We sell trolleys and serving counters to independent restaurants and canteens through a catering catalogue. They keep asking for something that carries plates to the tables while the waiters stay with the guests. So I want a restaurant delivery robot: three bays one above the other with a tray in each. It finds its own way round people and chair legs and goes back to its dock by itself. Plan on 300 a year.

Trays are the usual 405 x 305 mm, 10 kg on each, with bottles up to 240 mm tall. It pulls up beside a table, so trays must come off on either side. It has to turn on the spot in an 800 mm aisle, stay under 1,350 mm so staff see over it, and weigh 90 kg at most. It does 1 m/s fully loaded, and copes with 1:12 ramps and 8 mm door sills. It runs ten hours on a charge and is full again after 8 hours on the dock. Our dock has two sprung contacts, 86 and 114 mm above the floor, giving 29.7 V and 5 A. An emergency stop button must halt it within half a metre, and one person must be able to wheel it away when the battery is flat.

Staff tap in the table number standing up, and people on any side should see that it's working. Restaurants also want room for an A3 poster on the front. Drinks will get spilled on it. Wheels and battery must be changeable on site with hand tools. We're a sheet-metal shop, and at this volume there will be no moulds or press tools, so whatever we don't cut, bend or machine ourselves gets bought in.

# The design

**What the trays and the aisle fix**

Three trays carry 30 kg. With a robot of about 80 kg, the drive moves 110 kg. A 240 mm bottle, a tray floor of 2.5 and a shelf edge of 15 need 258 mm, so I set the bays 290 apart, which leaves room for a hand. The lowest tray stands at 305, over the wheels and electronics, and the roof comes out at 1,200.

The trays lie with their 405 mm across the robot, which makes it 470 wide, or 506 over the side feet, and 530 long, or 550 over the stop button. Turned the other way, and with full height kept over the whole top tray, it would be about 370 by 630. That still turns in 731 mm, but it brings the casters 50 mm further in on each side, and a tall robot needs that width.

The screen lies on a 53 degree slope at the top front, which lowers the front of the top bay. The flat ceiling behind the slope is 315 long, so a 305 tray pushed to the rear wall has full height over all of it.

**Turning on the spot**

Two driven wheels stand on an axle at mid-length, with two casters ahead and two behind. The swing is 2 × √(235² + 265²) = 708 mm. With the drive wheels at the rear and casters only in front, the front corners would sweep about 950, too much for the aisle.

**Grip on an uneven floor**

Six wheels never all touch a real floor, so the drive wheels are sprung and the body stands on the casters. Where a 1:12 ramp begins or ends, the axle line is 166 × 212 / 378 × 0.083 = 7.7 mm off the line between the casters. An 8 mm sill asks about the same. Travel is 10 mm each way, between rubber buffers.

A swinging arm would be simpler, but the motor's torque acts on it. At 8 N m, an arm of 100 mm adds or removes 80 N of tyre load, depending on direction. I let each wheel carrier slide on two upright 16 mm hardened pins instead. The tyre stands 49 mm outside the pins. Plain bushes 70 long would carry 200 × 49 / 70 = 140 N at each end, and with friction of 0.2 they would hold back 56 N. Linear ball bushings avoid that.

Four springs of 1.9 N/mm are compressed from 81 to 40 mm, 78 N each. With about 4.6 kg unsprung a side, each tyre presses with 2 × 78 + 45 = 200 N. Stiffer springs would grip better, but they take their load from the casters that keep the cabinet upright.

**Feet for a leaning guest**

On its casters alone the empty robot falls over at a sideways push of about 785 × 0.14 / 1.1 = 100 N at 1.1 m. Four acetal feet, 110 mm ahead of the axle and behind it, therefore pass under the cover's edge and meet the floor 250 mm out when it leans. They hang 10 mm up, since a sill takes 8 mm there and the edge of a ramp 7. The controller steers by the width over the feet.

If the loaded robot stands on two feet, each takes 540 N. That is 540 × 83 = 45 N m at the neck of the base plate between wheel and caster, where the plate alone, 38 wide and 4 thick, would see 440 MPa. So each foot is a bar 30 wide and 24 deep that runs on under the plate to 88 mm from the middle. It takes about two thirds of the bending, at 11 MPa, and leaves the plate 135.

**Drive torque**

- Ramp, loaded: 110 × 9.81 × 0.083 = 90 N, plus 22 N of rolling drag at 2%, is 4.8 N m a wheel.
- Sill, loaded: the rear casters carry about 346 N. A 75 mm wheel at an 8 mm edge needs 0.785 of that, 272 N, or 11.6 N m a wheel.

Bought 6.5 inch hub motors give 8 N m rated, 16 peak and 200 rpm, and 1 m/s needs only 112 rpm. They need no reducer. A geared motor would have to share the 103 mm between tyre and battery box with the suspension.

If the loaded robot ever stands on its two drive wheels, each takes 540 N. The hollow shaft then sees 540 × 29 / 332 = 47 MPa at the edge of its clamp, on top of the clamping stress. The shaft's flats lie in a slot under the milled 6061 carrier, held by a cap with four M5 screws, so a wheel drops out through the base plate.

**A gap for the scanner**

The laser scanner looks out at 190 mm, where chair legs are. Its slot runs round the front and back along both sides, which gives about 240 degrees of view. A scanner on the roof would see over the chairs. Four ultrasonic heads and a depth camera also look forward, and two more heads look back.

Nothing may stand in the slot, so the front posts stand behind it, and inboard of the wheel carriers. The 3 mm deck overhangs them, and the foremost cabinet feet are 105 mm ahead. A 30 mm deep rib runs under the deck beside each row of feet, and a cross rib carries their load to the front posts. Cabinet and payload weigh about 62 kg, 101 N a foot, which puts 226 N on each end of the cross rib: 226 × 117 / 450 = 59 MPa, without counting the deck.

**Cabinet in thin steel**

The cabinet is 1.2 mm DC01 on a 1.5 mm floor, laser cut, bent, welded and powder coated. In 1.5 mm it would gain 6 to 7 kg, most of the margin to 90. Stiffness comes from folds: reveals round the side openings, 15 mm shelf edges, and top-hat sections under the shelves and on the rear cover. The front's 1,400 mm bow is rolled on flat blanks before the brake forms the corners, so no press tool is needed. A bonded acrylic panel, 350 wide and 588 high, takes the poster above its narrowed foot.

**Light and spills**

An LED strip shines out through 14 mm high acrylic at the waist. The acrylic is cut, sawn or routed from plate in eight pieces, since a moulded ring is ruled out. Six steel sleeves carry the cabinet, so the acrylic bears only foam pressure. The deck is closed and has a rail round it. Water that gets past the foam drains over the tyres, outside the turned-up sides of the electronics plate.

**Power and stopping**

A 25.6 V, 20 Ah battery holds 512 Wh, or 10.2 hours at 50 W. Two nickel-plated brass bars at the dock's heights stand 8.5 mm proud of the rear panel.

The stop button has two contacts. One opens the motor driver's own stop input, and the driver ramps down at 1.5 m/s². The other drops the motor relay half a second later, which puts a resistor across the coasting motors. A release button beside it opens that circuit, so a dead robot rolls.

**Leads, assembly and service**

Motor cables loop between shaft and driver to follow the suspension. Leads to the cabinet rise behind the scanner, cross over the slot's roof and part at two connectors at the waist. The rear panel's leads end in one plug, with enough slack to bring the panel 350 mm away.

The chassis is built upward from the base plate: pins, posts, carriers, springs, battery box, electronics plate, cover, side feet, deck. Wheels, scanner and driver then go in from below and the battery from the rear, as in service. The finished cabinet goes on with six screws, and the front skin closes the cable duct.

**Check against the brief**

- Trays and bottles: met. Clear height is 275 mm in the lower bays and 269 in the top one, there with the tray pushed back for tall bottles. In mid-shelf, 10 kg puts 98 × 428 / 4 / 519 = 20 MPa on the stiffener alone. Both sides are open.
- Aisle: met, 708 of 800 mm. The side feet swing inside that, at 2 × √(253² + 125²) = 564. Height: met, 1,200 of 1,350 mm.
- Mass: 81 kg calculated, to be weighed. The wheel brakes and bigger battery must share the 9 kg that are left.
- 1 m/s and 1:12 ramp: met on torque, 4.8 of 8 N m. Grip at the ramp's foot needs friction of 112 / (400 − 4 × 1.9 × 7.7) = 0.33: to be tested wet.
- 8 mm sill: to be tested. From a standstill it needs friction of 272 / 400 = 0.68, which a dry floor gives and a wet one may not. Larger casters or stiffer springs, which lower it, have to be worked out before release.
- Ten hours: to be tested, with almost no margin. The 50 W count on pauses: driving loaded takes 24 + 9 W of electronics and 22 W of drag, 55 W before losses, or 9.3 hours. The bigger battery must cover that and its own ageing.
- Charging: 20 Ah at 5 A takes 4 hours, or 6.7 with everything running. Met at the full current; the slower last stage of the charge is to be tested. A bigger battery of more than 24 Ah (3 A × 8 h) is full in time only with the robot switched off.
- Stop: in the first half second the driver brings it from 1 to 0.25 m/s over 0.31 m. Then the relay drops, and rolling drag alone needs 0.25² / (2 × 0.2) = 0.16 m more. That is 0.47 m on the level, to be tested. Down a 1:12 ramp it goes on creeping: missed. If the driver itself fails, it rolls 0.5 m before the relay drops and about 0.6 m after that, more when loaded: missed. Both drive wheels need spring-applied brakes that the button closes at once and a hand lever opens, with a torque worked out to stop the loaded robot on the ramp without tipping the empty one. Their coils draw more than the 1.2 W that ten hours leave (512 / 10 − 50), so the battery must grow too.
- Wheeling it away: about 16 N at 2% drag, with the release button held. Met.
- Dock contacts, screen, all-round light and A3 poster: met, with bars at 86 and 114 mm, the screen centred at 1,100, light on all four sides, and 297 × 499 mm free for a poster of 297 × 420. Spills, and finding its way round people and back to the dock: to be tested.
- Wheels and battery: met, but for a wheel two people must first lay the empty robot on its side. A circuit board or the computer needs the cabinet and deck off.
- No moulds or press tools: missed in the rear panel. Its twelve closed-ended louvres need a forming tool, so slots under a folded hood must replace them.

Weak spots: a sideways push of about 50 N at 1.1 m lifts two casters of the empty robot (385 N × 0.14 m / 1.1 m). It then leans 10 / (250 − 161) = 0.11, about 6 degrees, before the side feet catch it, and its centre of mass, about 0.4 m up, moves 45 mm outward. The near tyre still pushes up with 200 N, 55 mm inside the feet, so on them it takes ((385 + 400) × (0.25 − 0.045) − 200 × 0.055) / 1.1 = 136 N before it tips: to be tested. Pushed from the front or rear while its motors hold it, it has no such feet and can tip at 785 × 0.17 / 1.1 = 121 N or less, depending on how its casters stand. Feet at both ends have to be worked out, and the buyer must still say what push it has to stand. There is no parking brake, so with the power off it creeps down a ramp until the wheel brakes are in. Nothing senses stairs, which must be barred on its map; sensors watching the floor ahead and behind must also stop it before a caster reaches the edge: missed. They must see further ahead than the 0.47 m it needs to stop, and which sensors do that on dark and shiny floors has to be worked out.

The wheel brakes with their bigger battery, the larger casters or stiffer springs, the stair sensors, the end feet and the hooded slots are not yet in the model that follows, and each holds up its release.

design.py (build123d, millimetres) builds the pieces and their assembly, and ends with product, the parts list, where each made piece names the folder of its shop programs. Its other words: bodies: what moves as one, the first standing still; joins: how the copies of a body hold; joints: a tree, each at 0 in the pose drawn; holds_by: the pair that keeps a setting, or hand, or load; stops: copies that meet at the end of a range; rolls: how it runs on the floor; springs: their two ends; cables: drawn only; order: each copy with the way it comes from, and how far; show: about six seconds of the product at work; along: threaded on before the wire is fixed; carries: the load of its use; yearly: how many are made in a year; spec: the ratings, loads, sizes and flows of such a product; drives: what moves each axis; tools: tool points with their payload. Part 1 of 3:

FILE: design.py
"""Restaurant delivery robot: a three-bay steel cabinet on a two-wheel base. The front is -y; the origin lies on the floor under the drive axle."""
from math import acos, asin, atan2, cos, degrees, hypot, radians, sin, sqrt, tan

from build123d import *


# Plan and heights
HALF_W, REAR, FRONT, HEIGHT = 235, 265, -265, 1200
BOW_R, CORNER_R = 1400, 18
LAND = 5  # flat between the corner and the bow
FRAME_TAIL, BAND_TAIL = 3, 10  # straight ends that lie on the brake's die while a corner is formed
SKIRT_Z, SLOT_Z, SLOT_H, SLOT_END = 25, 178, 25, -71
BAND_Z, GUIDE_H, BAND_GAP = 268, 14, 2  # the gaps under and over the acrylic are closed by foam
RIM_Z, CAB_Z = BAND_Z - BAND_GAP, BAND_Z + GUIDE_H + BAND_GAP
FLOOR_Z, BAY_PITCH, CEILING_Z = 305, 290, 1155
SHELF_Z = (FLOOR_Z + BAY_PITCH, FLOOR_Z + 2 * BAY_PITCH)
SLOPE, SLOPE_Y, ROOF_R = 53, -112, 20
PAYLOAD_KG = 10  # a bay

# Sheet; the inside radius of a bend is one thickness
THIN, SHEET, PLATE, ALU = 1.2, 1.5, 4, 3
CLEAR = {3: 3.4, 4: 4.5, 5: 5.5, 6: 6.6, 8: 9}  # screw holes, ISO 273
WIDE = {4: 5, 5: 6, 6: 7}  # screw holes that meet a weldment
CAP_HEAD = {4: (7, 4, 3), 5: (8.5, 5, 4), 6: (10, 6, 5), 8: (13, 8, 6)}  # ISO 4762: across, high, key
BUTTON_HEAD = {3: (5.7, 1.65, 2), 4: (7.6, 2.2, 2.5), 5: (9.5, 2.75, 3)}  # ISO 7380
CLINCH_BODY, CLINCH_HOLE = {4: (7.9, 2), 5: (8.7, 2), 6: (11, 4)}, {4: 5.4, 5: 6.4, 6: 8.7}  # self-clinching nuts

# Cabinet
BAY_FRONT, BAY_REAR, BAY_KNEE = -198, 230, -85
REVEAL, SILL, REVEAL_GAP, SEAM, SKIN_GAP = 20, 10, 1.5, 0.5, 1
REVEAL_SHORT = 22  # flanges of the opening stop short of its corners
REAR_LIP, LINER_LIP, COVER_LIP, COVER_GAP = 24, 15, 12, 1.5
LINER_TENON, LINER_TENON_X, TENON_PLAY = 20, 160, 0.4
SHELF_EDGE, SHELF_SET_BACK = 15, 3
SHELF_FLANGE, RIVET_D, RIVET_HOLE, RIVET_X, RIVET_DOWN = 424, 4, 4.2, (60, 170), 9
STIFFENER_W, STIFFENER_H, HAT_FOOT = 80, 13, 16
FLOOR_SCREW_X, FLOOR_SCREW_Y, FLOOR_SCREW_PITCH = 216, 29, 191
FLOOR_REAR, FLOOR_TONGUE = 248, (370, -248)
WALL_SCREW_X, WALL_SCREW_MID, WALL_SCREW_STEPS = 127, 730, (-240, -48, 48, 240)
RIB_W, RIB_FOOT_Z, RIB_TOP_Z = 44, 310, 1190
SKIN_RETURN, SKIN_SCREW_X, SKIN_SCREW_Z = 188, 197, (400, 690, 950)
LINER_TOP, SKIN_FLANGE_TOP = 1003, 1011
HEAD_SCREW_X, HEAD_SCREW_Y, HEAD_SCREW_S = 223.5, (-30, 180), 130
PANEL_W, PANEL_Z, PANEL_H, PANEL_WAIST_Z, PANEL_FLANK_R, PANEL_TOP_R, PANEL_FOOT_R = 350, 326, 588, 555, 450, 35, 50
PANEL_DIP, PANEL_GAP, PANEL_T = 12, 1.4, 1.5
PANEL_LAP, BACKING_T = 12, 2
BEZEL, BEZEL_T, SCREEN_S, LIT = (260, 182), 2, 128, (217, 136)  # 10.1 inch display, 16:10
BEZEL_EYE_D, BEZEL_EYE_UP = 4, 80
SCREEN_BODY, SCREEN_DEPTH, GASKET_T, GASKET_GAP = (240, 162), 26, 3, 2
GLASS_T, GLASS_ROOM, GLASS_LAP, GLASS_SQUEEZE = 1.2, 1, 5, 0.2
CLAMP_SCREW, CLAMP_L, CLAMP_FOOT = (104, 45), 120, 14
SPEAKER, SPEAKER_AT, SPEAKER_SCREW, GRILLE = (70, 50, 22), (110, 950), 29, (7, 5, 6, 3)
STOP_Z, STOP_HOLE, STOP_L, STOP_TRAVEL = 1174, 22.3, 44, 4  # IEC 60947-5-1 panel hole
RELEASE_X, ANTENNA_X = -65, 65  # beside the stop button
ANTENNA, ANTENNA_STUD, ANTENNA_HOLE = (40, 14), (12, 12), 12.5  # across and high
TRAY, TRAY_H, TRAY_R, TRAY_T, TRAY_FLARE = (405, 305), 20, 60, 2.5, 22  # 16 x 12 inch catering tray
TRAY_AT = ((-2, 15), (-8, 6), (-17, -12))

# Base cover and light band
SONAR_D, SONAR_PITCH, SONAR_Z = 26, 120, 236
SONAR_BODY, SONAR_HOLE, SONAR_L = 22, 22.4, 20
SLOT_WALL_TOP, SKIRT_LIP = 215, 26
TAB_AT, TAB_W, TAB_H, TAB_FOOT = (214, 110), 24, 30, 28
PANEL_SCREW_X, PANEL_SCREW_Z = 220, (45, 146.5, 248)
LOUVRE, LOUVRE_Z, LOUVRE_GRID = (60, 12, 5), 214, (3, 4, 66, 18)
REAR_SONAR_X = 165
RECEIVER, RECEIVER_Z, RECEIVER_SCREW, RECEIVER_WINDOW = (64, 14, 12), 142, 26, (36, 8)
BLOCK, BLOCK_R, BLOCK_Z, BLOCK_SCREW, BLOCK_WINDOW = (150, 64, 12), 6, 100, (68, 22), (118, 48)
BAR, BAR_PITCH, BAR_SUNK, BAR_PLAY, BAR_SCREW = (110, 12, 16), 28, 6, 0.4, 35
BAR_TAP, BAR_DRILL, LUG_SLOT = 7.5, 9.2, (24, 10)
LUG_D, LUG_T, LUG_REACH, LUG_L = 8, 0.8, 8, 10  # ring terminal M4, DIN 46234
SWITCH_AT, SWITCH_HOLE, JACK_AT, JACK_HOLE = (REAR_SONAR_X, 205), (19.4, 13.1), (190, 221), 8.4  # with room for the coat
PANEL_SOCKET, PANEL_SOCKET_AT, PANEL_SOCKET_SCREW, PANEL_PLUG = (28, 44, 14), (126, 221), 15, (20, 40, 11)
GUIDE_JOINT = (219, -219)  # the corner guide's two ends
GUIDE_W, GUIDE_STOCK = 8, 18
RAIL_INSET, RAIL_T, RAIL_R, RAIL_LEAD_X, RAIL_LEAD_HOLE = 10.5, 1.5, 14, -46, 5
CAMERA, CAMERA_Y, CAMERA_SCREW = (72, 11, 13), -246, 28
LENS_D, LENS_PITCH, LENS_Z = 8, 21, 275
LENS_PLAY, LENS_SET_BACK = 0.4, 0.2
SLEEVE_FLATS, SLEEVE_TAP = 10, (5, 4.2, 11, 14)
LED_W, LED_T, LED_GAP = 10, 2, 54  # the strip leaves out the camera

# Chassis
BASE_Z, BASE_INSET, BASE_REAR, DECK_INSET, DECK_T = 34, 4, 259, 3, 3
DECK_R = 6  # the deck's rear corners clear the bends of the cover's rim
BASE_TOP = BASE_Z + PLATE
MID_Z, MID_HALF, MID_FRONT, MID_REAR = 154, 166, -248, 255
MID_NOSE, SPLASH_H, SPLASH_R, SPLASH_FRONT = 114, 36, 4, SLOT_END + 3
MID_TOP, DECK_Z = MID_Z + ALU, BAND_Z - DECK_T
POST_FLATS, POST_HOLE, FRONT_POST, REAR_POST = 17, 22, (108, -57), (211, 244)
SPACER_FLATS, FRONT_SPACER, REAR_SPACER = 13, (95, -238), (100, 242)
POST_TAP, SPACER_TAP = (8, 6.8, 19, 23), (6, 5, 15, 18)  # thread, core, tap depth and drill depth
STUD, STUD_RELIEF, STUD_HOLE, STUD_CHAMFER = {5: 9, 6: 13, 8: 16}, {5: (3.8, 2), 6: (4.6, 2), 8: (6.2, 2.5)}, {6: 6.4, 8: 8.4}, 1  # by thread
DECK_RIB_H, DECK_RIB_TENON, SIDE_RIB_X, SIDE_RIB_Y, CROSS_RIB_Y = 30, 12, 225, (-200, 255), -45
DECK_GROMMET, DRAIN_D = (90, -130), 8
HATCH, HATCH_OPENING, HATCH_Y, HATCH_SCREW = (168, 166), (156, 130), -165, (60, 75)
CASTER_X, CASTER_Y = 161, (-186, 192)  # as far out as their wheels can swing
CASTER_H, CASTER_D, CASTER_W, TRAIL, CASTER_SCREW, CASTER_PLATE = 100, 75, 24, 20, 50, (66, 3)
SWIVEL_D, KINGPIN_D, FORK_Z, FORK_T, AXLE_D = 46, 14, -12, 2.5, 8
WELL_D, BRACKET_SPAN, BRACKET_W, TENON, TENON_Y = 120, 130, 70, (10, 3.5), 26
WHEEL_WELL, CAP_NOTCH = (167, 88), (120, 26)  # inner edge and half length
SIDE_FOOT, SIDE_FOOT_W, SIDE_FOOT_Z, SIDE_FOOT_EDGE = (88, 229, 253), 30, 10, 3  # inner end, step inside the cover, and outer end
FOOT_SCREW_X, FOOT_SCREW_BORE, FOOT_KEY_D = (96, 186), (9.5, 6), 11  # the cover tab's screw is reached through the foot

# Drive and suspension
TYRE_D, TYRE_W, RIM_D, HUB_W, WHEEL_X = 170, 48, 136, 50, 195  # 6.5 inch hub motor
AXLE_Z = TYRE_D / 2
SHAFT_D, SHAFT_FLATS, SHAFT_END, HUB_BEARING = 16, 14, 124, (17, 35, 10)  # bearings 6003
HUB_WALL, MAGNET, CORE_D, CORE_W, CORE_SLOTS, BEARING_Z = 4, (122, 116, 26), 115, 26, 27, 14
PIN_X, PIN_Y, PIN_D, PIN_PLAY, PIN_THREAD = 146, 46, 16, 0.01, 8  # linear shaft 16 g6, 60 HRC
PIN_EDGE, LEAD_IN, TOMMY_D, TOMMY_DOWN = 0.5, 0.5, 4, 5
CARRIER, CLAMP_GAP, SLOT_PLAY = (40, 132, 25), 1, 0.1
BRIDGE = (52, 15)  # over the shaft's slot: long, and high above the bushes' seats
CAP, CAP_SCREW = (40, 40, 15), (13, 13)
CAP_TAP, BUSH_TAP = (5, 4.2, 12, 15), (4, 3.3, 10, 12.5)
BUSH_D, BUSH_PLAY, BUSH_L, BUSH_PILOT = 28, 0.02, 70, 13  # linear ball bushing LMKP16LUU
BUSH_FLANGE, BUSH_PCD, BUSH_COUNTERBORE = (37, 48, 6), 38, (7.5, 4.1)  # across flats, across corners, thick
TRAVEL, BUFFER_D, BUFFER_T, SEAT_D, SEAT_FLANGE = 10, 28, 5, 28, (38, 4)
SPRING_D, SPRING_WIRE, SPRING_COILS, SPRING_FREE = 35, 2.5, 6, 81
CARRIER_Z = AXLE_Z - SHAFT_FLATS / 2 + CLAMP_GAP
CARRIER_TOP, CAP_Z = CARRIER_Z + CARRIER[2], CARRIER_Z - CLAMP_GAP - CAP[2]
SPRING_Z, SEAT_Z = CARRIER_TOP + BUSH_FLANGE[2], MID_Z - SEAT_FLANGE[1]
PIN_TOP = SPRING_Z + BUSH_PILOT + TRAVEL + BUFFER_T
PIN_STUDS = (STUD[PIN_THREAD], MID_Z - PIN_TOP + STUD[PIN_THREAD])

# Electrics
LIDAR_Y, LIDAR_D = -205, 76
LIDAR_BASE, LIDAR_H, LIDAR_SCREW = 28, 45, 40
LIDAR_HOLE, LIDAR_SEAL_D, LIDAR_GRIP = 80, 86, 0.6
LIDAR_PLATE, LIDAR_PLATE_SCREW, LIDAR_NOTCH = (116, 60), (50, 18), (82, -150)
BATTERY, BATTERY_Y, BATTERY_PLAY, PAD, PAD_GAP = (130, 230, 104), 80, 1.5, (100, 24, 5), 3.5
BATTERY_LEAD, STRAP, STRAP_FOOT, STRAP_T, STRAP_Z = (42, 60), (90, 26, 25), 15, 1.5, 34
BOX_FOOT, BOX_FOOT_L, BOX_SCREW, BOX_NOSE = 87, 165, (79, 60), 33
LID, LID_Z, LID_SCREW_X = (176, 28), 125, 80
EAR, EAR_T = 12, 2  # mounting ears of the bought units
DRIVER, DRIVER_AT, DRIVER_SCREW = (126, 97, 31), (0, -176), 35
COMPUTER, COMPUTER_AT, COMPUTER_SCREW = (130, 120, 48), (-77, 165), 45
ROUTER, ROUTER_AT = (80, 60, 24), (-90, -5)
CONVERTER, CONVERTER_AT, CONVERTER_SOCKET = (46, 56, 22), ((48, 80), (110, 80)), 14
WAIST, WAIST_AT, WAIST_PLUG, WAIST_WINDOW = (60, 18, 26), (-90, -217), (52, 14, 30), (60, 24)
COUPLER_AT, COUPLER_PORTS = (90, WAIST_AT[1]), {"video": -19, "touch": 0, "antenna": 19}
ANTENNA_SOCKET = (-25, -18, 8)
SOCKET = (14, 4, 8)
COMPUTER_PORTS = {"power": (-50, 12), "lan": (-24, 12), "lidar": (2, 12), "video": (40, 12), "camera": (-11, 30), "serial": (11, 30), "audio": (30, 30), "touch": (52, 30)}
DISPLAY_PORTS = {"power": -32, "video": 24, "touch": 56}
DRIVER_PORTS = {"left": 50, "right": -50, "signals": 0, "power": 25}
ROUTER_PORTS = {"lan": -22, "power": 22}
BOARD_T, BOARD_HOLE, BOARD_EDGE, STANDOFF_D, STANDOFF_L = 1.6, 3.2, 5, 4.2, 10
BOARD_Z = MID_Z + STANDOFF_L
POWER_BOARD, POWER_AT, CONTROL_BOARD, CONTROL_AT = (140, 96), (82, 166), (136, 80), (62, 0)
FUSE_AT, FUSE_PEG = (-26.5, 18), 2.4
POWER_PLUGS = {"battery": (-46, 18), "drive": (-46, -12), "release": (-62, 0), "switch": (50, 23), "dock": (50, 6), "jack": (50, -10), "to 5 V": (-40, -37), "link": (-9, -38), "to 12 V": (22, -37)}
CONTROL_PLUGS = {"sonar 1": (-45, -34), "sonar 2": (-27, -34), "sonar 3": (-9, -34), "sonar 4": (9, -34), "driver": (36, -34), "sonar 5": (62, -18), "receiver": (62, -2), "sonar 6": (62, 14),
                 "audio": (-62, -20), "serial": (-62, -9), "waist": (-62, 14), "router": (-45, 34), "light": (-33, 34), "5 V": (-18, 32), "link": (16, 34), "12 V": (42, 31)}
LOW_LANE, LANE, HIGH_LANE, TOP_LANE = 205, 218, 232, 246  # heights of the cable runs above the middle plate
SONAR_LANE, DECK_LANE = 220, 229  # over the slot's back wall and under the cross rib
HARNESS_D, HARNESS_Y, HARNESS_X, LOOP_END = 12, 252, 158, -125
HARNESS_CLIP_X, HARNESS_CLIP_W, HARNESS_CLIP_ARM = 35, 12, 14
GROMMET_BORE, GROMMET_HOLE, GROMMET_D, GROMMET_LIP = 22, 28, 34, 2
MID_GROMMETS = ((-20, -52), (78, 232))
CLIP, CLIP_WALL, PANEL_CLIP, DUCT_CLIP_Z = (48, 14, 8), 1.5, (-112, 236), (480, 740)

# Worked out from the sizes
BOW_Y, CORNER_X = FRONT + BOW_R, HALF_W - CORNER_R
BOW_ANGLE = asin(CORNER_X / hypot(BOW_R - CORNER_R, LAND)) - atan2(LAND, BOW_R - CORNER_R)
CORNER_Y = BOW_Y - (BOW_R - CORNER_R) * cos(BOW_ANGLE) + LAND * sin(BOW_ANGLE)
SLOPE_UP, SLOPE_OUT = Vector(0, cos(radians(SLOPE)), sin(radians(SLOPE))), Vector(0, -sin(radians(SLOPE)), cos(radians(SLOPE)))
SCREEN = Plane(Vector(0, SLOPE_Y, HEIGHT) - SLOPE_UP * SCREEN_S, (1, 0, 0), SLOPE_OUT)
KNEE_LOW_Z = CEILING_Z - (BAY_KNEE - BAY_FRONT) * tan(radians(SLOPE))
REVEAL_X, SKIRT_REAR, COVER_TOP = HALF_W - REVEAL, REAR - SHEET, HEIGHT - THIN - COVER_GAP
COVER_Z = (CAB_Z + COVER_TOP) / 2
BATTERY_FRONT, BATTERY_REAR = BATTERY_Y - BATTERY[1] / 2, BATTERY_Y + BATTERY[1] / 2
BOX_Y, BOX_H, LID_Y = BATTERY_FRONT + BOX_FOOT_L / 2, BATTERY[2] + BATTERY_PLAY + SHEET, BATTERY_REAR + PAD_GAP
RIB_H = REAR - BAY_REAR - 2 * THIN
X, Y, Z = Vector(1, 0, 0), Vector(0, 1, 0), Vector(0, 0, 1)
CASTER_AXLE = Vector(0, TRAIL, CASTER_D / 2 - CASTER_H)
SIDES = (1, -1)  # the robot's left, then its right
ON_BASE = (Align.CENTER, Align.CENTER, Align.MIN)
ON_TOP = (Align.CENTER, Align.CENTER, Align.MAX)


def pair(x, y):
    return [(s * x, y) for s in SIDES]


def four(x, y):
    return pair(x, -y) + pair(x, y)


def about(centre, points):
    return [(centre[0] + x, centre[1] + y) for x, y in points]


def ears(size, spread=0):
    """Screw places in a bought unit's ears."""
    x = (size[0] + EAR) / 2
    return four(x, spread) if spread else pair(x, 0)


def board_holes(size):
    return four(size[0] / 2 - BOARD_EDGE, size[1] / 2 - BOARD_EDGE)


POSTS, SPACERS = pair(*FRONT_POST) + pair(*REAR_POST), pair(*FRONT_SPACER) + pair(*REAR_SPACER)
PINS = [(s * PIN_X, y) for s in SIDES for y in (-PIN_Y, PIN_Y)]
CASTERS, TABS = [p for y in CASTER_Y for p in pair(CASTER_X, y)], four(*TAB_AT)
CASTER_SCREWS = four(CASTER_SCREW / 2, CASTER_SCREW / 2)
FOOT_SCREWS = [p for x in FOOT_SCREW_X for p in four(x, TAB_AT[1])]
FLOOR_SCREWS = [p for k in (-1, 0, 1) for p in pair(FLOOR_SCREW_X, FLOOR_SCREW_Y + k * FLOOR_SCREW_PITCH)]
WALL_SCREWS = [(s * WALL_SCREW_X, WALL_SCREW_MID + step) for s in SIDES for step in WALL_SCREW_STEPS]
SKIN_SCREWS = [p for z in SKIN_SCREW_Z for p in pair(SKIN_SCREW_X, z)]
PANEL_SCREWS = [p for z in PANEL_SCREW_Z for p in pair(PANEL_SCREW_X, z)]
SPEAKER_SCREWS = [p for centre in pair(*SPEAKER_AT) for p in about(centre, pair(SPEAKER_SCREW, 0))]
BOX_SCREWS, LID_SCREWS = about((0, BOX_Y), four(*BOX_SCREW)), pair(LID_SCREW_X, LID_Z)
BUSH_SCREWS = four(BUSH_PCD / 2 * cos(radians(45)), BUSH_PCD / 2 * sin(radians(45)))
SHELF_RIVETS = [p for x in RIVET_X for p in pair(x, -RIVET_DOWN)]
RIVETS = [p for z in SHELF_Z for p in about((0, z), SHELF_RIVETS)]
REAR_SONARS, RECEIVER_SCREWS = pair(REAR_SONAR_X, SONAR_Z), pair(RECEIVER_SCREW, RECEIVER_Z)
PANEL_SOCKET_SCREWS = [(PANEL_SOCKET_AT[0], PANEL_SOCKET_AT[1] + s * PANEL_SOCKET_SCREW) for s in SIDES]
HATCH_SCREWS, LIDAR_PLATE_SCREWS = about((0, HATCH_Y), four(*HATCH_SCREW)), about((0, LIDAR_Y), four(*LIDAR_PLATE_SCREW))
DRIVER_SCREWS = about(DRIVER_AT, ears(DRIVER, DRIVER_SCREW))
UNIT_SCREWS = about(COMPUTER_AT, ears(COMPUTER, COMPUTER_SCREW)) + about(ROUTER_AT, ears(ROUTER)) + [p for c in CONVERTER_AT for p in about(c, [(y, x) for x, y in ears(CONVERTER)])]
UNIT_SCREWS += [(HARNESS_CLIP_X, HARNESS_Y - HARNESS_CLIP_ARM)]
BOARD_SCREWS = about(POWER_AT, board_holes(POWER_BOARD)) + about(CONTROL_AT, board_holes(CONTROL_BOARD))
LIDAR_SCREWS = four(LIDAR_SCREW / 2, LIDAR_SCREW / 2)
CAMERA_SCREWS, WAIST_SCREWS = pair(CAMERA_SCREW, CAMERA_Y), about(WAIST_AT, ears(WAIST)) + about(COUPLER_AT, ears(WAIST))
TERMINALS = [(0, s * BAR_PITCH / 2) for s in SIDES]
BAR_SCREWS = [p for centre in TERMINALS for p in about(centre, pair(BAR_SCREW, 0))]


def facing(point, way):
    """The place at a point whose z axis points that way."""
    return Plane(point, z_dir=way).location


def head_screws(side):
    """Point on the reveal and the way into the bay, for each screw of the head liner."""
    knee = Vector(side * HEAD_SCREW_X, BAY_KNEE, CEILING_Z)
    return [(Vector(knee.X, y, CEILING_Z), -Z) for y in HEAD_SCREW_Y] + [(knee - SLOPE_UP * HEAD_SCREW_S, -SLOPE_OUT)]


def sonar_places():
    """On the bow, with z pointing outward."""
    angles = [asin((k - 1.5) * SONAR_PITCH / BOW_R) for k in range(4)]
    return [Plane((BOW_R * sin(a), BOW_Y - BOW_R * cos(a), SONAR_Z), (cos(a), sin(a), 0), (sin(a), -cos(a), 0)) for a in angles]


def bow_points(inset, side=1):
    """End of the bow, and start of the corner, on a line inside the plan."""
    out, along = Vector(side * sin(BOW_ANGLE), -cos(BOW_ANGLE)), Vector(side * cos(BOW_ANGLE), sin(BOW_ANGLE))
    end = Vector(0, BOW_Y) + out * (BOW_R - inset)
    return end, end + along * LAND


def plan(inset, rear, rear_r=0, z=0):
    """The robot's outline from above: straight sides, round front corners and the bow."""
    with BuildSketch(Plane.XY.offset(z)) as outline:
        with BuildLine():
            for s in SIDES:
                end, start = bow_points(inset, s)
                Line(end, start)
                RadiusArc(start, (s * (HALF_W - inset), CORNER_Y), -s * (CORNER_R - inset))
                Line((s * (HALF_W - inset), CORNER_Y), (s * (HALF_W - inset), rear))
            Line(*pair(HALF_W - inset, rear))
            ThreePointArc(bow_points(inset, -1)[0], (0, FRONT + inset), bow_points(inset)[0])
        make_face()
        if rear_r:
            fillet(outline.vertices().group_by(Axis.Y)[-1], rear_r)
    return outline.sketch


def rail_outline(inset):
    """A line inside the plan, with four corners that are gentle enough for the LED strip."""
    with BuildSketch() as outline:
        with Locations((0, REAR - inset)):
            Rectangle(2 * (HALF_W - inset), REAR - FRONT, align=(Align.CENTER, Align.MAX))
        with Locations((0, BOW_Y)):
            Circle(BOW_R - inset, mode=Mode.INTERSECT)
        fillet(outline.vertices(), RAIL_R + RAIL_INSET - inset)
    return outline.sketch


def bent(plane, corners, t, r=None):
    """Section of bent sheet: the corners lie on one face, and the metal is to their left."""
    r, near = r or t, [Vector(p) for p in corners]
    ways = [(b - a).normalized() for a, b in zip(near, near[1:])]
    lefts = [Z.cross(w) for w in ways]
    far = [p + (a + b) * (t / (1 + a.dot(b))) for p, a, b in zip(near, [lefts[0], *lefts], [*lefts, lefts[-1]])]
    outside = [a.cross(b).Z > 0 for a, b in zip(ways, ways[1:])]
    with BuildSketch(plane) as profile:
        with BuildLine():
            FilletPolyline(*near, radius=[r + t * o for o in outside])
            FilletPolyline(*far, radius=[r + t * (not o) for o in outside])
            Line(near[0], far[0])
            Line(near[-1], far[-1])
        make_face()
    return profile.sketch


def hat(half_top, height, half_foot, t):
    """Corners of a top-hat section whose feet stand on the sketch's x axis."""
    x = half_top - t
    return [(-half_foot, 0), (-x, 0), (-x, height - t), (x, height - t), (x, 0), (half_foot, 0)]


def channel(half, depth):
    """Corners of a channel whose web lies on the sketch's x axis and whose legs point down."""
    return [(half, -depth), (half, 0), (-half, 0), (-half, -depth)]


def roof_underside():
    return Plane(Vector(0, SLOPE_Y, HEIGHT - CAB_Z) - SLOPE_OUT * THIN, (1, 0, 0), SLOPE_OUT)


def roof_line(z):
    """Where the underside of the roof's slope lies at a height above the cabinet's foot."""
    origin = roof_underside().origin
    return origin.Y + (z - origin.Z) / tan(radians(SLOPE))


def wall_under_roof(edge, gap=0):
    """The upright face over an edge of the plan, from the cabinet's foot to the roof's slope."""
    return Face.extrude(edge, Z * (HEIGHT - CAB_Z)).split(roof_underside().offset(-gap), Keep.BOTTOM)


def shield(grow):
    """Outline of the advertising panel, seen from the front, from the cabinet's foot."""
    half, foot, waist = PANEL_W / 2 + grow, PANEL_Z - CAB_Z - grow, PANEL_WAIST_Z - CAB_Z
    top, r = PANEL_Z + PANEL_H - CAB_Z + grow, PANEL_FLANK_R + grow
    toe = half - r + sqrt(r ** 2 - (waist - foot) ** 2)
    with BuildSketch(Plane.XZ) as outline:
        with BuildLine():
            ThreePointArc((half, top), (0, top - PANEL_DIP), (-half, top))
            for s in SIDES:
                Line((s * half, top), (s * half, waist))
                RadiusArc((s * half, waist), (s * toe, foot), s * r)
            Line(*pair(toe, foot))
        make_face()
        fillet(outline.vertices().group_by(Axis.Y)[-1], PANEL_TOP_R + grow)
        fillet(outline.vertices().group_by(Axis.Y)[0], PANEL_FOOT_R + grow)
    return outline.sketch


def bow_strip(inset, t):
    """Section of a sheet that is rolled to the bow."""
    with BuildSketch() as strip:
        with Locations((0, BOW_Y)):
            Circle(BOW_R - inset)
            Circle(BOW_R - inset - t, mode=Mode.SUBTRACT)
        with Locations((0, FRONT)):
            Rectangle(2 * HALF_W, 100, mode=Mode.INTERSECT)
    return strip.sketch


def holes(points, d):
    """Round holes in the current sketch."""
    with Locations(*points):
        Circle(d / 2, mode=Mode.SUBTRACT)


# ---------------------------------------------------------------- cabinet
def make_left_frame():
    """Side of the cabinet: a five-sided opening with turned-in reveals, a round front corner and a rear lip."""
    top, sill, ceiling, knee = HEIGHT - THIN - CAB_Z, FLOOR_Z - CAB_Z, CEILING_Z - CAB_Z, KNEE_LOW_Z - CAB_Z
    opening = [(BAY_FRONT, sill), (BAY_REAR, sill), (BAY_REAR, ceiling), (BAY_KNEE, ceiling), (BAY_FRONT, knee)]
    reveals = [(SILL, REVEAL_SHORT), (REVEAL, 0), (REVEAL, REVEAL_SHORT), (REVEAL, REVEAL_SHORT), (REVEAL, 0)]
    with BuildPart() as frame:
        extrude(bent(Plane.XY, [(HALF_W, CORNER_Y), (HALF_W, REAR), (HALF_W - REAR_LIP, REAR)], THIN), amount=top, dir=Z)
        with BuildSketch(Plane.YZ):
            Polygon((CORNER_Y - 1, 0), (REAR + 1, 0), (REAR + 1, top), (roof_line(top), top), (CORNER_Y - 1, top - (roof_line(top) - CORNER_Y + 1) * tan(radians(SLOPE))), align=None)
            fillet(vertices().group_by(Axis.Y)[-1].sort_by(Axis.X)[0], ROOF_R - THIN)
        extrude(amount=HALF_W + 1, mode=Mode.INTERSECT)
        with BuildSketch(Plane.YZ):
            Polygon(*opening, align=None)
            offset(amount=2 * THIN, kind=Kind.INTERSECTION)
        extrude(amount=HALF_W + 1, mode=Mode.SUBTRACT)
        for a, b, (depth, short) in zip(opening, opening[1:] + opening[:1], reveals):
            a, b = Vector(HALF_W, *a), Vector(HALF_W, *b)
            along = (b - a).normalized()
            extrude(bent(Plane(a + along * short, X, -along), [(0, -3 * THIN), (0, 0), (-depth, 0)], THIN), amount=(b - a).length - 2 * short, dir=along)
        sweep_angle = 90 - degrees(BOW_ANGLE + FRAME_TAIL / CORNER_R)
        corner = Edge.make_tangent_arc((HALF_W, CORNER_Y), -Y, Vector(CORNER_X, CORNER_Y) + (X * CORNER_R).rotate(Axis.Z, -sweep_angle))
        for edge in (corner, Edge.make_line(corner @ 1, corner @ 1 + corner % 1 * FRAME_TAIL)):
            thicken(wall_under_roof(edge), amount=THIN, normal_override=-X + Y)
        for point, way in head_screws(1):
            with Locations(facing(point - Z * CAB_Z, way)):
                Cylinder(CLINCH_HOLE[4] / 2, 4 * THIN, mode=Mode.SUBTRACT)
    return frame.part


def make_right_frame():
    with BuildPart() as frame:
        add(mirror(make_left_frame(), Plane.YZ, mode=Mode.PRIVATE))
    return frame.part


def make_roof():
    """Flat top and screen slope in one sheet; its front edge follows the bow."""
    top, under = HEIGHT - CAB_Z, roof_underside()
    slope_end = Vector(SLOPE_Y, top) - Vector(SLOPE_UP.Y, SLOPE_UP.Z) * SCREEN_S
    with BuildPart() as roof:
        extrude(bent(Plane.YZ, [(REAR, top), (SLOPE_Y, top), slope_end], THIN, ROOF_R - THIN), amount=HALF_W, both=True)
        body = extrude(plan(0, SLOPE_Y - ROOF_R), amount=top, dir=Z, mode=Mode.PRIVATE)
        extrude(section(body, under), amount=THIN, dir=SLOPE_OUT)
        with BuildSketch(Plane(SCREEN.origin - Z * CAB_Z, X, SLOPE_OUT)):
            RectangleRounded(SCREEN_BODY[0] + 2 * SEAM, SCREEN_BODY[1] + 2 * SEAM, 3)
        extrude(amount=2 * THIN, both=True, mode=Mode.SUBTRACT)
    return roof.part


def make_cabinet_floor():
    with BuildPart() as floor:
        with BuildSketch():
            with Locations((0, BAY_FRONT - THIN)):
                Rectangle(2 * (HALF_W - THIN - SEAM), FLOOR_REAR - BAY_FRONT + THIN, align=(Align.CENTER, Align.MIN))
            with Locations(*pair(HALF_W, (BAY_FRONT + BAY_REAR) / 2)):
                Rectangle(2 * SILL, BAY_REAR - BAY_FRONT - 2 * REVEAL_SHORT + 2 * SEAM, mode=Mode.SUBTRACT)
            with Locations((0, FLOOR_TONGUE[1])):
                Rectangle(FLOOR_TONGUE[0], BAY_FRONT - FLOOR_TONGUE[1], align=(Align.CENTER, Align.MIN))
            fillet(vertices().group_by(Axis.Y)[0], 10)
            holes(FLOOR_SCREWS, WIDE[5])
            with Locations(WAIST_AT, COUPLER_AT):
                RectangleRounded(*WAIST_WINDOW, 3, mode=Mode.SUBTRACT)
            with Locations(*pair(LINER_TENON_X, BAY_FRONT - THIN / 2), *pair(LINER_TENON_X, BAY_REAR + THIN / 2)):
                Rectangle(LINER_TENON + TENON_PLAY, THIN + TENON_PLAY, mode=Mode.SUBTRACT)
        extrude(amount=-SHEET)
    return floor.part


def liner_tenons(y):
    """Two tenons at the foot of the current liner, for the slots in the cabinet's floor."""
    with Locations(*pair(LINER_TENON_X, y)):
        Box(LINER_TENON, THIN, SHEET, align=ON_TOP)


def make_rear_liner():
    """Rear wall of the bays, with its edges folded back."""
    with BuildPart() as liner:
        extrude(bent(Plane(Vector(), -X, Z), channel(REVEAL_X - REVEAL_GAP, LINER_LIP), THIN), amount=HEIGHT - THIN - FLOOR_Z, dir=Z)
        with BuildSketch(Plane.XZ):
            with Locations(*about((0, -FLOOR_Z), WALL_SCREWS)):
                Circle(WIDE[6] / 2)
            with Locations(*about((0, -FLOOR_Z), RIVETS)):
                Circle(RIVET_HOLE / 2)
            with Locations(*[(x, STOP_Z - FLOOR_Z) for x in (0, RELEASE_X, ANTENNA_X)]):
                Circle(GROMMET_HOLE / 2)
        extrude(amount=-THIN, mode=Mode.SUBTRACT)
        liner_tenons(THIN / 2)
    return liner.part


def make_front_liner():
    """Front wall of the bays, with the speakers' grilles; the cable duct lies behind it."""
    columns, rows, pitch, d = GRILLE
    with BuildPart() as liner:
        with BuildSketch(Plane.XZ):
            Rectangle(2 * REVEAL_X, LINER_TOP - FLOOR_Z, align=(Align.CENTER, Align.MIN))
            holes(about((0, -FLOOR_Z), SKIN_SCREWS), WIDE[4])
            holes(about((0, -FLOOR_Z), SPEAKER_SCREWS), CLEAR[3])
            holes(about((0, -FLOOR_Z), RIVETS), RIVET_HOLE)
            with Locations(*about((0, -FLOOR_Z), pair(*SPEAKER_AT))), GridLocations(pitch, pitch, columns, rows):
                Circle(d / 2, mode=Mode.SUBTRACT)
        extrude(amount=THIN)
        liner_tenons(-THIN / 2)
    return liner.part


def make_head_liner():
    """Ceiling of the top bay; it comes off for the screen."""
    low = Vector(SLOPE_UP.Y, SLOPE_UP.Z) * -((BAY_KNEE - BAY_FRONT - 2) / SLOPE_UP.Y)
    with BuildPart() as liner:
        extrude(bent(Plane.YZ, [(BAY_REAR - 1 - BAY_KNEE, 0), (0, 0), low], THIN), amount=HALF_W - SHELF_SET_BACK, both=True)
        for point, way in head_screws(1) + head_screws(-1):
            with Locations(facing(point - Vector(0, BAY_KNEE, CEILING_Z), way)):
                Cylinder(WIDE[4] / 2, 4 * THIN, mode=Mode.SUBTRACT)
    return liner.part


def make_shelf():
    """The rivets in its end flanges set its height and level; its corners clear the reveals."""
    half_w, half_l = HALF_W - SHELF_SET_BACK, (BAY_REAR - BAY_FRONT) / 2
    with BuildPart() as shelf:
        extrude(bent(Plane.XZ, channel(half_w, SHELF_EDGE), THIN), amount=half_l - SEAM, both=True)
        with Locations((0, half_l), (0, -half_l)):
            Box(SHELF_FLANGE + 2 * THIN, 5 * THIN, 4 * THIN, mode=Mode.SUBTRACT)
        extrude(bent(Plane.YZ, channel(half_l, SHELF_EDGE), THIN), amount=SHELF_FLANGE / 2, both=True)
        with Locations(*[facing((x, 0, z), Y) for x, z in SHELF_RIVETS]):
            Hole(RIVET_HOLE / 2)
    return shelf.part


def make_shelf_stiffener():
    with BuildPart() as stiffener:
        extrude(bent(Plane.XZ, hat(STIFFENER_W / 2, STIFFENER_H, STIFFENER_W / 2 + HAT_FOOT, THIN), THIN), amount=(BAY_REAR - BAY_FRONT) / 2 - 8, both=True)
    return stiffener.part


def make_rear_cover():
    """Its lower flange presses on the band's gasket."""
    half_w, half_h = HALF_W - REAR_LIP - COVER_GAP, COVER_TOP - COVER_Z
    with BuildPart() as cover:
        extrude(bent(Plane.XY, channel(half_w, COVER_LIP), THIN), amount=half_h - 2 * THIN, both=True)
        extrude(bent(Plane.ZY, channel(half_h, COVER_LIP), THIN), amount=half_w - 2 * THIN, both=True)
        with BuildSketch(Plane.XZ):
            for x, d in ((0, STOP_HOLE), (RELEASE_X, STOP_HOLE), (ANTENNA_X, ANTENNA_HOLE)):
                with Locations((x, STOP_Z - COVER_Z)):
                    Circle(d / 2)
        extrude(amount=THIN, mode=Mode.SUBTRACT)
    return cover.part


def make_cover_rib():
    with BuildPart() as rib:
        extrude(bent(Plane.XZ.offset(WALL_SCREW_MID - RIB_FOOT_Z), hat(RIB_W / 2, RIB_H, RIB_W / 2 + HAT_FOOT, THIN), THIN), amount=RIB_TOP_Z - RIB_FOOT_Z, dir=Y)
        with Locations(*[(0, step, RIB_H) for step in WALL_SCREW_STEPS]):
            Hole(CLINCH_HOLE[6] / 2, 2 * THIN)
    return rib.part


def make_front_skin():
    """The bowed front, with the panel's window and a folded hook at each side that the screws hold."""
    end, start = bow_points(0)
    along, back = (start - end).normalized(), BAY_FRONT - THIN
    edge = start - along * SKIN_GAP
    tangent, hook = edge - along * 2 * THIN, edge.X - (back - edge.Y) * tan(BOW_ANGLE)
    with BuildPart() as skin:
        thicken(wall_under_roof(Edge.make_line(end, tangent), SKIN_GAP), amount=THIN, normal_override=Y)
        extrude(bent(Plane.XY, [end, edge, (hook, back), (SKIN_RETURN, back)], THIN), amount=SKIN_FLANGE_TOP - CAB_Z, dir=Z)
        mirror(about=Plane.YZ)
        thicken(wall_under_roof(Edge.make_three_point_arc(bow_points(0, -1)[0], (0, FRONT), end), SKIN_GAP), amount=THIN, normal_override=Y)
        extrude(shield(PANEL_GAP), amount=-FRONT + 1, dir=-Y, mode=Mode.SUBTRACT)
        with Locations(*[facing((x, back, z - CAB_Z), Y) for x, z in SKIN_SCREWS]):
            Cylinder(CLINCH_HOLE[4] / 2, 4 * THIN, mode=Mode.SUBTRACT)
    return skin.part


def make_panel_backing():
    """Bonded behind the window; it carries the advertising panel over its whole face."""
    with BuildPart() as backing:
        extrude(bow_strip(THIN, BACKING_T), amount=HEIGHT, dir=Z)
        extrude(shield(PANEL_LAP), amount=-FRONT + 1, dir=-Y, mode=Mode.INTERSECT)
    return backing.part


def make_advertising_panel():
    with BuildPart() as panel:
        extrude(bow_strip(THIN - PANEL_T, PANEL_T), amount=HEIGHT, dir=Z)
        extrude(shield(0), amount=-FRONT + 1, dir=-Y, mode=Mode.INTERSECT)
    return panel.part


def make_screen_gasket():
    with BuildPart() as gasket:
        with BuildSketch():
            RectangleRounded(BEZEL[0] - 2, BEZEL[1] - 2, 3)
            RectangleRounded(SCREEN_BODY[0] + 2, SCREEN_BODY[1] + 2, 3, mode=Mode.SUBTRACT)
        extrude(amount=GASKET_T)
    return gasket.part


def make_screen_clamp():
    step, rise = SCREEN_BODY[0] / 2 + 4 - CLAMP_SCREW[0], SCREEN_DEPTH - GASKET_GAP - THIN
    with BuildPart() as clamp:
        extrude(bent(Plane.XZ, [(step + CLAMP_FOOT, rise), (step, rise), (step, 0), (-8, 0)], SHEET), amount=CLAMP_L / 2, both=True)
        with Locations((0, CLAMP_SCREW[1]), (0, -CLAMP_SCREW[1])):
            Hole(CLEAR[4] / 2)
    return clamp.part


# ---------------------------------------------------------------- base cover and light band
def make_base_cover():
    """One strip for both sides and the skirt under the lidar slot. Its rim stays clear of the deck and the light band."""
    with BuildPart() as cover:
        extrude(plan(0, SKIRT_REAR, 2 * SHEET), amount=RIM_Z - SKIRT_Z, dir=Z)
        extrude(plan(SHEET, SKIRT_REAR - SHEET, SHEET), amount=RIM_Z - SKIRT_Z, dir=Z, mode=Mode.SUBTRACT)
        with Locations((0, REAR)):
            Box(2 * (HALF_W - SKIRT_LIP), 20, BAND_Z, align=ON_BASE, mode=Mode.SUBTRACT)
        with Locations((0, REAR, DECK_Z - BAND_GAP - SKIRT_Z)):
            Box(2 * (HALF_W - 3 * SHEET), 20, BAND_Z, align=ON_BASE, mode=Mode.SUBTRACT)
        with Locations((0, SLOT_END, SLOT_Z - SKIRT_Z)):
            Box(3 * HALF_W, -FRONT, SLOT_H, align=(Align.CENTER, Align.MAX, Align.MIN), mode=Mode.SUBTRACT)
        with Locations((0, CORNER_Y + BAND_TAIL, SLOT_Z - SKIRT_Z)):
            Box(3 * HALF_W, -FRONT, BAND_Z, align=(Align.CENTER, Align.MAX, Align.MIN), mode=Mode.SUBTRACT)
        with Locations(*[facing((x, SKIRT_REAR, z - SKIRT_Z), Y) for x, z in PANEL_SCREWS]):
            Cylinder(CLINCH_HOLE[4] / 2, 4 * SHEET, mode=Mode.SUBTRACT)
    return cover.part


def make_sensor_band():
    """The front above the lidar slot, with the four sensor holes; butt-welded to the sides and dressed flush."""
    foot = SLOT_Z + SLOT_H
    with BuildPart() as band:
        extrude(plan(0, 0), amount=RIM_Z - foot, dir=Z)
        extrude(plan(SHEET, 0), amount=RIM_Z - foot, dir=Z, mode=Mode.SUBTRACT)
        split(bisect_by=Plane((0, CORNER_Y + BAND_TAIL), z_dir=-Y))
        with Locations(*[Pos(0, 0, -foot) * p.location for p in sonar_places()]):
            Cylinder(SONAR_HOLE / 2, 10, mode=Mode.SUBTRACT)
    return band.part


def make_slot_floor():
    """Ledge under the lidar slot, turned up as the slot's back wall."""
    with BuildPart() as ledge:
        extrude(plan(SHEET, SLOT_END - SHEET), amount=SHEET, dir=-Z)
        extrude(bent(Plane.YZ, [(SLOT_END, SLOT_WALL_TOP - SLOT_Z), (SLOT_END, 0), (SLOT_END - 10, 0)], SHEET), amount=HALF_W - SHEET, both=True)
        with Locations((0, LIDAR_Y)):
            Hole(LIDAR_HOLE / 2)
    return ledge.part


def make_slot_roof():
    with BuildPart() as roof:
        extrude(plan(SHEET, SLOT_END), amount=SHEET, dir=Z)
    return roof.part


def make_cover_tab():
    wall = HALF_W - SHEET - TAB_AT[0]
    with BuildPart() as tab:
        extrude(bent(Plane.XZ, [(wall - TAB_FOOT, 0), (wall, 0), (wall, TAB_H)], PLATE), amount=TAB_W / 2, both=True)
        Hole(CLINCH_HOLE[5] / 2)
    return tab.part


def make_rear_panel():
    """Its louvres open downward, and shed what runs down the back."""
    (columns, rows, across, up), (long, wide, high) = LOUVRE_GRID, LOUVRE
    face = Plane(Z * -SKIRT_Z, X, -Y)
    with BuildPart() as panel:
        with BuildSketch(face):
            with Locations((0, (SKIRT_Z + RIM_Z) / 2)):
                Rectangle(2 * (HALF_W - 2 * SHEET), RIM_Z - SKIRT_Z)
            holes(PANEL_SCREWS, WIDE[4])
            holes(about((0, BLOCK_Z), four(*BLOCK_SCREW)), CLEAR[4])
            holes(RECEIVER_SCREWS + PANEL_SOCKET_SCREWS, CLEAR[3])
            holes(REAR_SONARS, SONAR_HOLE)
            holes([JACK_AT], JACK_HOLE)
            with Locations((0, BLOCK_Z)):
                RectangleRounded(*BLOCK_WINDOW, BLOCK_R, mode=Mode.SUBTRACT)
            with Locations((0, RECEIVER_Z)):
                SlotOverall(*RECEIVER_WINDOW, mode=Mode.SUBTRACT)
            with Locations(SWITCH_AT):
                Rectangle(*SWITCH_HOLE, mode=Mode.SUBTRACT)
        extrude(amount=SHEET)
        louvres = about((0, LOUVRE_Z - SKIRT_Z), [((i - (columns - 1) / 2) * across, (k - (rows - 1) / 2) * up) for i in range(columns) for k in range(rows)])
        for y, mode in ((0, Mode.ADD), (-SHEET, Mode.SUBTRACT)):
            with Locations(*[(x, y, z) for x, z in louvres]):
                Wedge(long, high, wide, high, 0, long - high, 0, align=(Align.CENTER, Align.MIN, Align.CENTER), mode=mode)
    return panel.part


def make_contact_block():
    with BuildPart() as block:
        Box(*BLOCK, align=ON_BASE)
        fillet(block.edges().filter_by(Axis.Z), BLOCK_R)
        with BuildSketch(Plane.XY.offset(BLOCK[2])):
            with Locations(*TERMINALS):
                SlotOverall(BAR[0] + BAR_PLAY, BAR[1] + BAR_PLAY)
        extrude(amount=-BAR_SUNK, mode=Mode.SUBTRACT)
        with BuildSketch():
            with Locations(*TERMINALS):
                SlotOverall(*LUG_SLOT)
        extrude(amount=BLOCK[2], mode=Mode.SUBTRACT)
        with Locations(*BAR_SCREWS):
            Hole(CLEAR[4] / 2)
        with Locations(*four(*BLOCK_SCREW)):
            Hole(4 / 2)
    return block.part


def tapped(d, core, tap_depth, drill_depth):
    """A blind tapped hole with the drill's point, cut along -z at the current places."""
    Cylinder(d / 2, tap_depth, align=ON_TOP, mode=Mode.SUBTRACT)
    Cylinder(core / 2, drill_depth, align=ON_TOP, mode=Mode.SUBTRACT)
    point = core / 2 / tan(radians(70))
    with Locations((0, 0, -drill_depth)):
        Cone(0, core / 2, point, align=ON_TOP, mode=Mode.SUBTRACT)


def make_contact_bar():
    """Two screws hold it; a third, in the middle, clamps the cable's lug on the brass itself."""
    with BuildPart() as bar:
        with BuildSketch():
            SlotOverall(*BAR[:2])
        extrude(amount=BAR[2])
        chamfer(bar.edges().group_by(Axis.Z)[-1], 1)
        with Locations(*[facing((x, y, 0), -Z) for x, y in [(0, 0), *pair(BAR_SCREW, 0)]]):
            tapped(4, 3.3, BAR_TAP, BAR_DRILL)
    return bar.part


def light_band(x0, y0, x1, y1):
    """So much of the band as lies between two corners: clear acrylic with a satin face, lit through from behind."""
    with BuildPart() as band:
        extrude(plan(0, REAR, DECK_INSET), amount=GUIDE_H, dir=Z)
        extrude(plan(GUIDE_W, REAR), amount=GUIDE_H, dir=Z, mode=Mode.SUBTRACT)
        with Locations((x0, y0)):
            Box(x1 - x0, y1 - y0, GUIDE_H, align=Align.MIN, mode=Mode.INTERSECT)
    return band.part


def lens_bores():
    """Room for the depth camera's three black lens barrels."""
    with BuildPart() as bores:
        with BuildSketch(Plane.XZ.offset(-CAMERA_Y)):
            with Locations((0, LENS_Z - BAND_Z)), GridLocations(LENS_PITCH, 0, 3, 1):
                Circle(LENS_D / 2)
        extrude(amount=CAMERA_Y - FRONT + 1)
    return bores.part


def make_front_guide():
    with BuildPart() as guide:
        add(light_band(-GUIDE_JOINT[0], FRONT - 1, *GUIDE_JOINT))
        add(lens_bores(), mode=Mode.SUBTRACT)
    return guide.part


def make_corner_guide():
    return light_band(GUIDE_JOINT[0] + SEAM, FRONT, HALF_W + 1, GUIDE_JOINT[1] - SEAM)


def make_side_guide():
    return light_band(0, GUIDE_JOINT[1], HALF_W + 1, FLOOR_SCREW_Y)


def make_rear_side_guide():
    return light_band(0, FLOOR_SCREW_Y + SEAM, HALF_W + 1, REAR + 1)

def make_rear_guide():
    with BuildPart() as guide:
        Box(2 * (HALF_W - GUIDE_W - SEAM), GUIDE_W, GUIDE_H, align=(Align.CENTER, Align.MAX, Align.MIN))
    return guide.part


def light_rail(way):
    """Half of the wall that stands round the deck: it carries the LED strip, facing out, and keeps water from the deck."""
    with BuildPart() as rail:
        extrude(rail_outline(RAIL_INSET), amount=GUIDE_H)
        extrude(rail_outline(RAIL_INSET + RAIL_T), amount=GUIDE_H, mode=Mode.SUBTRACT)
        split(bisect_by=Plane(way * SEAM / 2, z_dir=way))
    return rail.part


def make_front_rail():
    with BuildPart() as rail:
        add(light_rail(-Y))
        add(lens_bores(), mode=Mode.SUBTRACT)
        with Locations(facing((RAIL_LEAD_X, CAMERA_Y, LENS_Z - BAND_Z), -Y)):
            Cylinder(RAIL_LEAD_HOLE / 2, CAMERA_Y - FRONT, align=ON_BASE, mode=Mode.SUBTRACT)
    return rail.part


def make_rear_rail():
    return light_rail(Y)


def make_band_gasket():
    """Lies over acrylic, LED strip and rail; the cabinet's foot squeezes it by a third."""
    with BuildPart() as gasket:
        extrude(plan(0, REAR, DECK_INSET), amount=GASKET_T, dir=Z)
        extrude(rail_outline(RAIL_INSET + RAIL_T), amount=GASKET_T, mode=Mode.SUBTRACT)
    return gasket.part


def make_rim_seal():
    """Foam tape round the deck's edge, under the acrylic; the cover's rim squeezes it by a third."""
    with BuildPart() as seal:
        extrude(plan(0, REAR, 2 * DECK_INSET), amount=GASKET_T, dir=Z)
        extrude(plan(DECK_INSET, REAR - DECK_INSET, DECK_INSET), amount=GASKET_T, dir=Z, mode=Mode.SUBTRACT)
    return seal.part


def make_floor_sleeve():
    """Screwed into the deck's nut, it carries the cabinet clear of the acrylic."""
    return pillar(SLEEVE_FLATS, FLOOR_Z - SHEET - BAND_Z, SLEEVE_TAP)


# ---------------------------------------------------------------- chassis
def make_base_plate():
    """Wheels, casters, motor driver and lidar all come out through it."""
    tenons = [p for centre in CASTERS for p in about(centre, four((BRACKET_SPAN - PLATE) / 2, TENON_Y))]
    with BuildPart() as plate:
        extrude(plan(BASE_INSET, BASE_REAR, 5), amount=PLATE, dir=Z)
        with BuildSketch():
            for edge, half in (WHEEL_WELL, CAP_NOTCH):
                with Locations(*pair(edge + 50, 0)):
                    RectangleRounded(100, 2 * half, 8)
            with Locations((0, HATCH_Y)):
                RectangleRounded(*HATCH_OPENING, 8)
            with Locations(*tenons):
                Rectangle(PLATE + TENON_PLAY, TENON[0] + TENON_PLAY)
            for points, d in ((CASTERS, WELL_D), (PINS + POSTS, STUD_HOLE[8]), (SPACERS, STUD_HOLE[6]), (TABS, WIDE[5]), (FOOT_SCREWS, 5), (BOX_SCREWS + HATCH_SCREWS, 4)):
                with Locations(*points):
                    Circle(d / 2)
        extrude(amount=PLATE, mode=Mode.SUBTRACT)
    return plate.part


def make_driver_hatch():
    """Carries and cools the motor driver."""
    with BuildPart() as hatch:
        with BuildSketch():
            with Locations((0, HATCH_Y)):
                RectangleRounded(*HATCH, 8)
            holes(HATCH_SCREWS, CLEAR[4])
            holes(DRIVER_SCREWS, CLINCH_HOLE[4])
        extrude(amount=ALU)
    return hatch.part


def make_side_foot():
    """Catches the robot when a guest leans on it. It stiffens the base plate between the wells, and passes under the cover's edge."""
    inner, step, outer = SIDE_FOOT
    low, under = SIDE_FOOT_Z - BASE_Z, SKIRT_Z - 2 - BASE_Z
    with BuildPart() as foot:
        with BuildSketch(Plane.XZ):
            Polygon((inner, 0), (inner, low), (outer, low), (outer, under), (step, under), (step, 0), align=None)
        extrude(amount=SIDE_FOOT_W / 2, both=True)
        fillet(foot.edges().filter_by(Axis.Z).group_by(Axis.X)[-1], 2 * SIDE_FOOT_EDGE)
        chamfer(foot.edges().group_by(Axis.Z)[0], SIDE_FOOT_EDGE)
        with Locations((TAB_AT[0], 0)):
            Hole(FOOT_KEY_D / 2)
        with Locations(*[facing((x, 0, low), -Z) for x in FOOT_SCREW_X]):
            CounterBoreHole(CLEAR[5] / 2, FOOT_SCREW_BORE[0] / 2, FOOT_SCREW_BORE[1], -low)
    return foot.part


def make_lidar_plate():
    with BuildPart() as plate:
        with BuildSketch():
            RectangleRounded(*LIDAR_PLATE, 5)
            holes(four(*LIDAR_PLATE_SCREW), CLEAR[4])
            holes(LIDAR_SCREWS, CLEAR[3])
        extrude(amount=ALU)
    return plate.part


def make_caster_bracket():
    legs = CASTER_H + PLATE - BASE_TOP
    with BuildPart() as bracket:
        extrude(bent(Plane.XZ, channel(BRACKET_SPAN / 2, legs), PLATE), amount=BRACKET_W / 2, both=True)
        with Locations(*CASTER_SCREWS):
            Hole(CLINCH_HOLE[6] / 2)
        with Locations(*[(x, y, -legs) for x, y in four((BRACKET_SPAN - PLATE) / 2, TENON_Y)]):
            Box(PLATE, *TENON, align=ON_TOP)
    return bracket.part


def make_middle_plate():
    """A tray: its turned-up sides stand between the tyres and the boards."""
    with BuildPart() as plate:
        extrude(bent(Plane.XZ.offset(-MID_REAR), channel(-MID_HALF, -SPLASH_H), ALU, SPLASH_R), amount=MID_REAR - MID_FRONT, dir=-Y)
        with BuildSketch():
            with Locations((0, (MID_FRONT + MID_REAR) / 2)):
                Rectangle(2 * (MID_HALF + 1), MID_REAR - MID_FRONT)
            with Locations(*pair(MID_HALF, MID_FRONT)):
                RectangleRounded(2 * (MID_HALF - MID_NOSE), 2 * (SPLASH_FRONT - MID_FRONT), 20, mode=Mode.SUBTRACT)
            with Locations((0, LIDAR_NOTCH[1])):
                RectangleRounded(LIDAR_NOTCH[0], -MID_FRONT, 20, align=(Align.CENTER, Align.MAX), mode=Mode.SUBTRACT)
            fillet(vertices().group_by(Axis.Y)[0], 6)
            holes(PINS, STUD_HOLE[PIN_THREAD])
            holes(pair(*FRONT_POST), POST_HOLE)
            holes(SPACERS, CLEAR[6])
            holes(UNIT_SCREWS + LIDAR_PLATE_SCREWS, CLINCH_HOLE[4])
            holes(BOARD_SCREWS, STANDOFF_D)
            holes(MID_GROMMETS, GROMMET_HOLE)
        extrude(amount=SPLASH_H, mode=Mode.INTERSECT)
    return plate.part


def make_deck():
    """A closed roof over the electronics. Its cable holes lie over the lidar slot's roof, and it drains over the tyres, outside the splash walls."""
    with BuildPart() as deck:
        extrude(plan(DECK_INSET, REAR - DECK_INSET, DECK_R), amount=DECK_T, dir=Z)
        with BuildSketch():
            for points, d in ((POSTS, CLEAR[8]), (FLOOR_SCREWS, CLINCH_HOLE[5]), (WAIST_SCREWS, 4), (CAMERA_SCREWS, CLEAR[3]), (pair(*DECK_GROMMET), GROMMET_HOLE), (pair(WHEEL_X, 0), DRAIN_D)):
                with Locations(*points):
                    Circle(d / 2)
        extrude(amount=DECK_T, mode=Mode.SUBTRACT)
    return deck.part


def make_side_rib():
    """Runs under the floor sleeves of one side, and hands their load to the cross rib and the rear post."""
    with BuildPart() as rib:
        with BuildSketch(Plane.YZ):
            with Locations((SIDE_RIB_Y[0], 0)):
                Rectangle(SIDE_RIB_Y[1] - SIDE_RIB_Y[0], DECK_RIB_H, align=(Align.MIN, Align.MAX))
            fillet(vertices().group_by(Axis.Y)[0], DECK_RIB_H / 2)
            with Locations((CROSS_RIB_Y, -DECK_RIB_H / 2)):
                Rectangle(DECK_T + TENON_PLAY, DECK_RIB_TENON + TENON_PLAY, mode=Mode.SUBTRACT)
        extrude(amount=DECK_T / 2, both=True)
    return rib.part


def make_cross_rib():
    """Close behind the front posts; its tenons stand in the side ribs."""
    with BuildPart() as rib:
        with BuildSketch(Plane.XZ):
            with Locations((0, -DECK_RIB_H / 2)):
                Rectangle(2 * SIDE_RIB_X - DECK_T, DECK_RIB_H)
                Rectangle(2 * SIDE_RIB_X + DECK_T, DECK_RIB_TENON)
        extrude(amount=DECK_T / 2, both=True)
    return rib.part


def stud(thread, length):
    """A threaded end with its relief, along z at the current places."""
    (neck, relief), r = STUD_RELIEF[thread], thread / 2
    with BuildPart(mode=Mode.PRIVATE) as end:
        with BuildSketch(Plane.XZ):
            Polygon((0, 0), (neck / 2, 0), (neck / 2, relief), (r, relief), (r, length - STUD_CHAMFER), (r - STUD_CHAMFER, length), (0, length), align=None)
        revolve(axis=Axis.Z)
    return end.part


def pillar(flats, length, tap):
    """Hexagon bar, which a spanner holds: a stud at its foot, and a tapped head."""
    with BuildPart() as part:
        with BuildSketch():
            RegularPolygon(flats / 2, 6, major_radius=False)
        extrude(amount=length)
        with BuildSketch(Plane.XZ):
            r = flats / 2 - LEAD_IN
            Polygon((r, length), (2 * r, length - r), (2 * r, length), align=None)
        revolve(axis=Axis.Z, mode=Mode.SUBTRACT)
        with Locations(facing(Vector(), -Z)):
            add(stud(tap[0], STUD[tap[0]]))
        with Locations(Z * length):
            tapped(*tap)
    return part.part


def make_post():
    return pillar(POST_FLATS, DECK_Z - BASE_TOP, POST_TAP)


def make_plate_spacer():
    return pillar(SPACER_FLATS, MID_Z - BASE_TOP, SPACER_TAP)
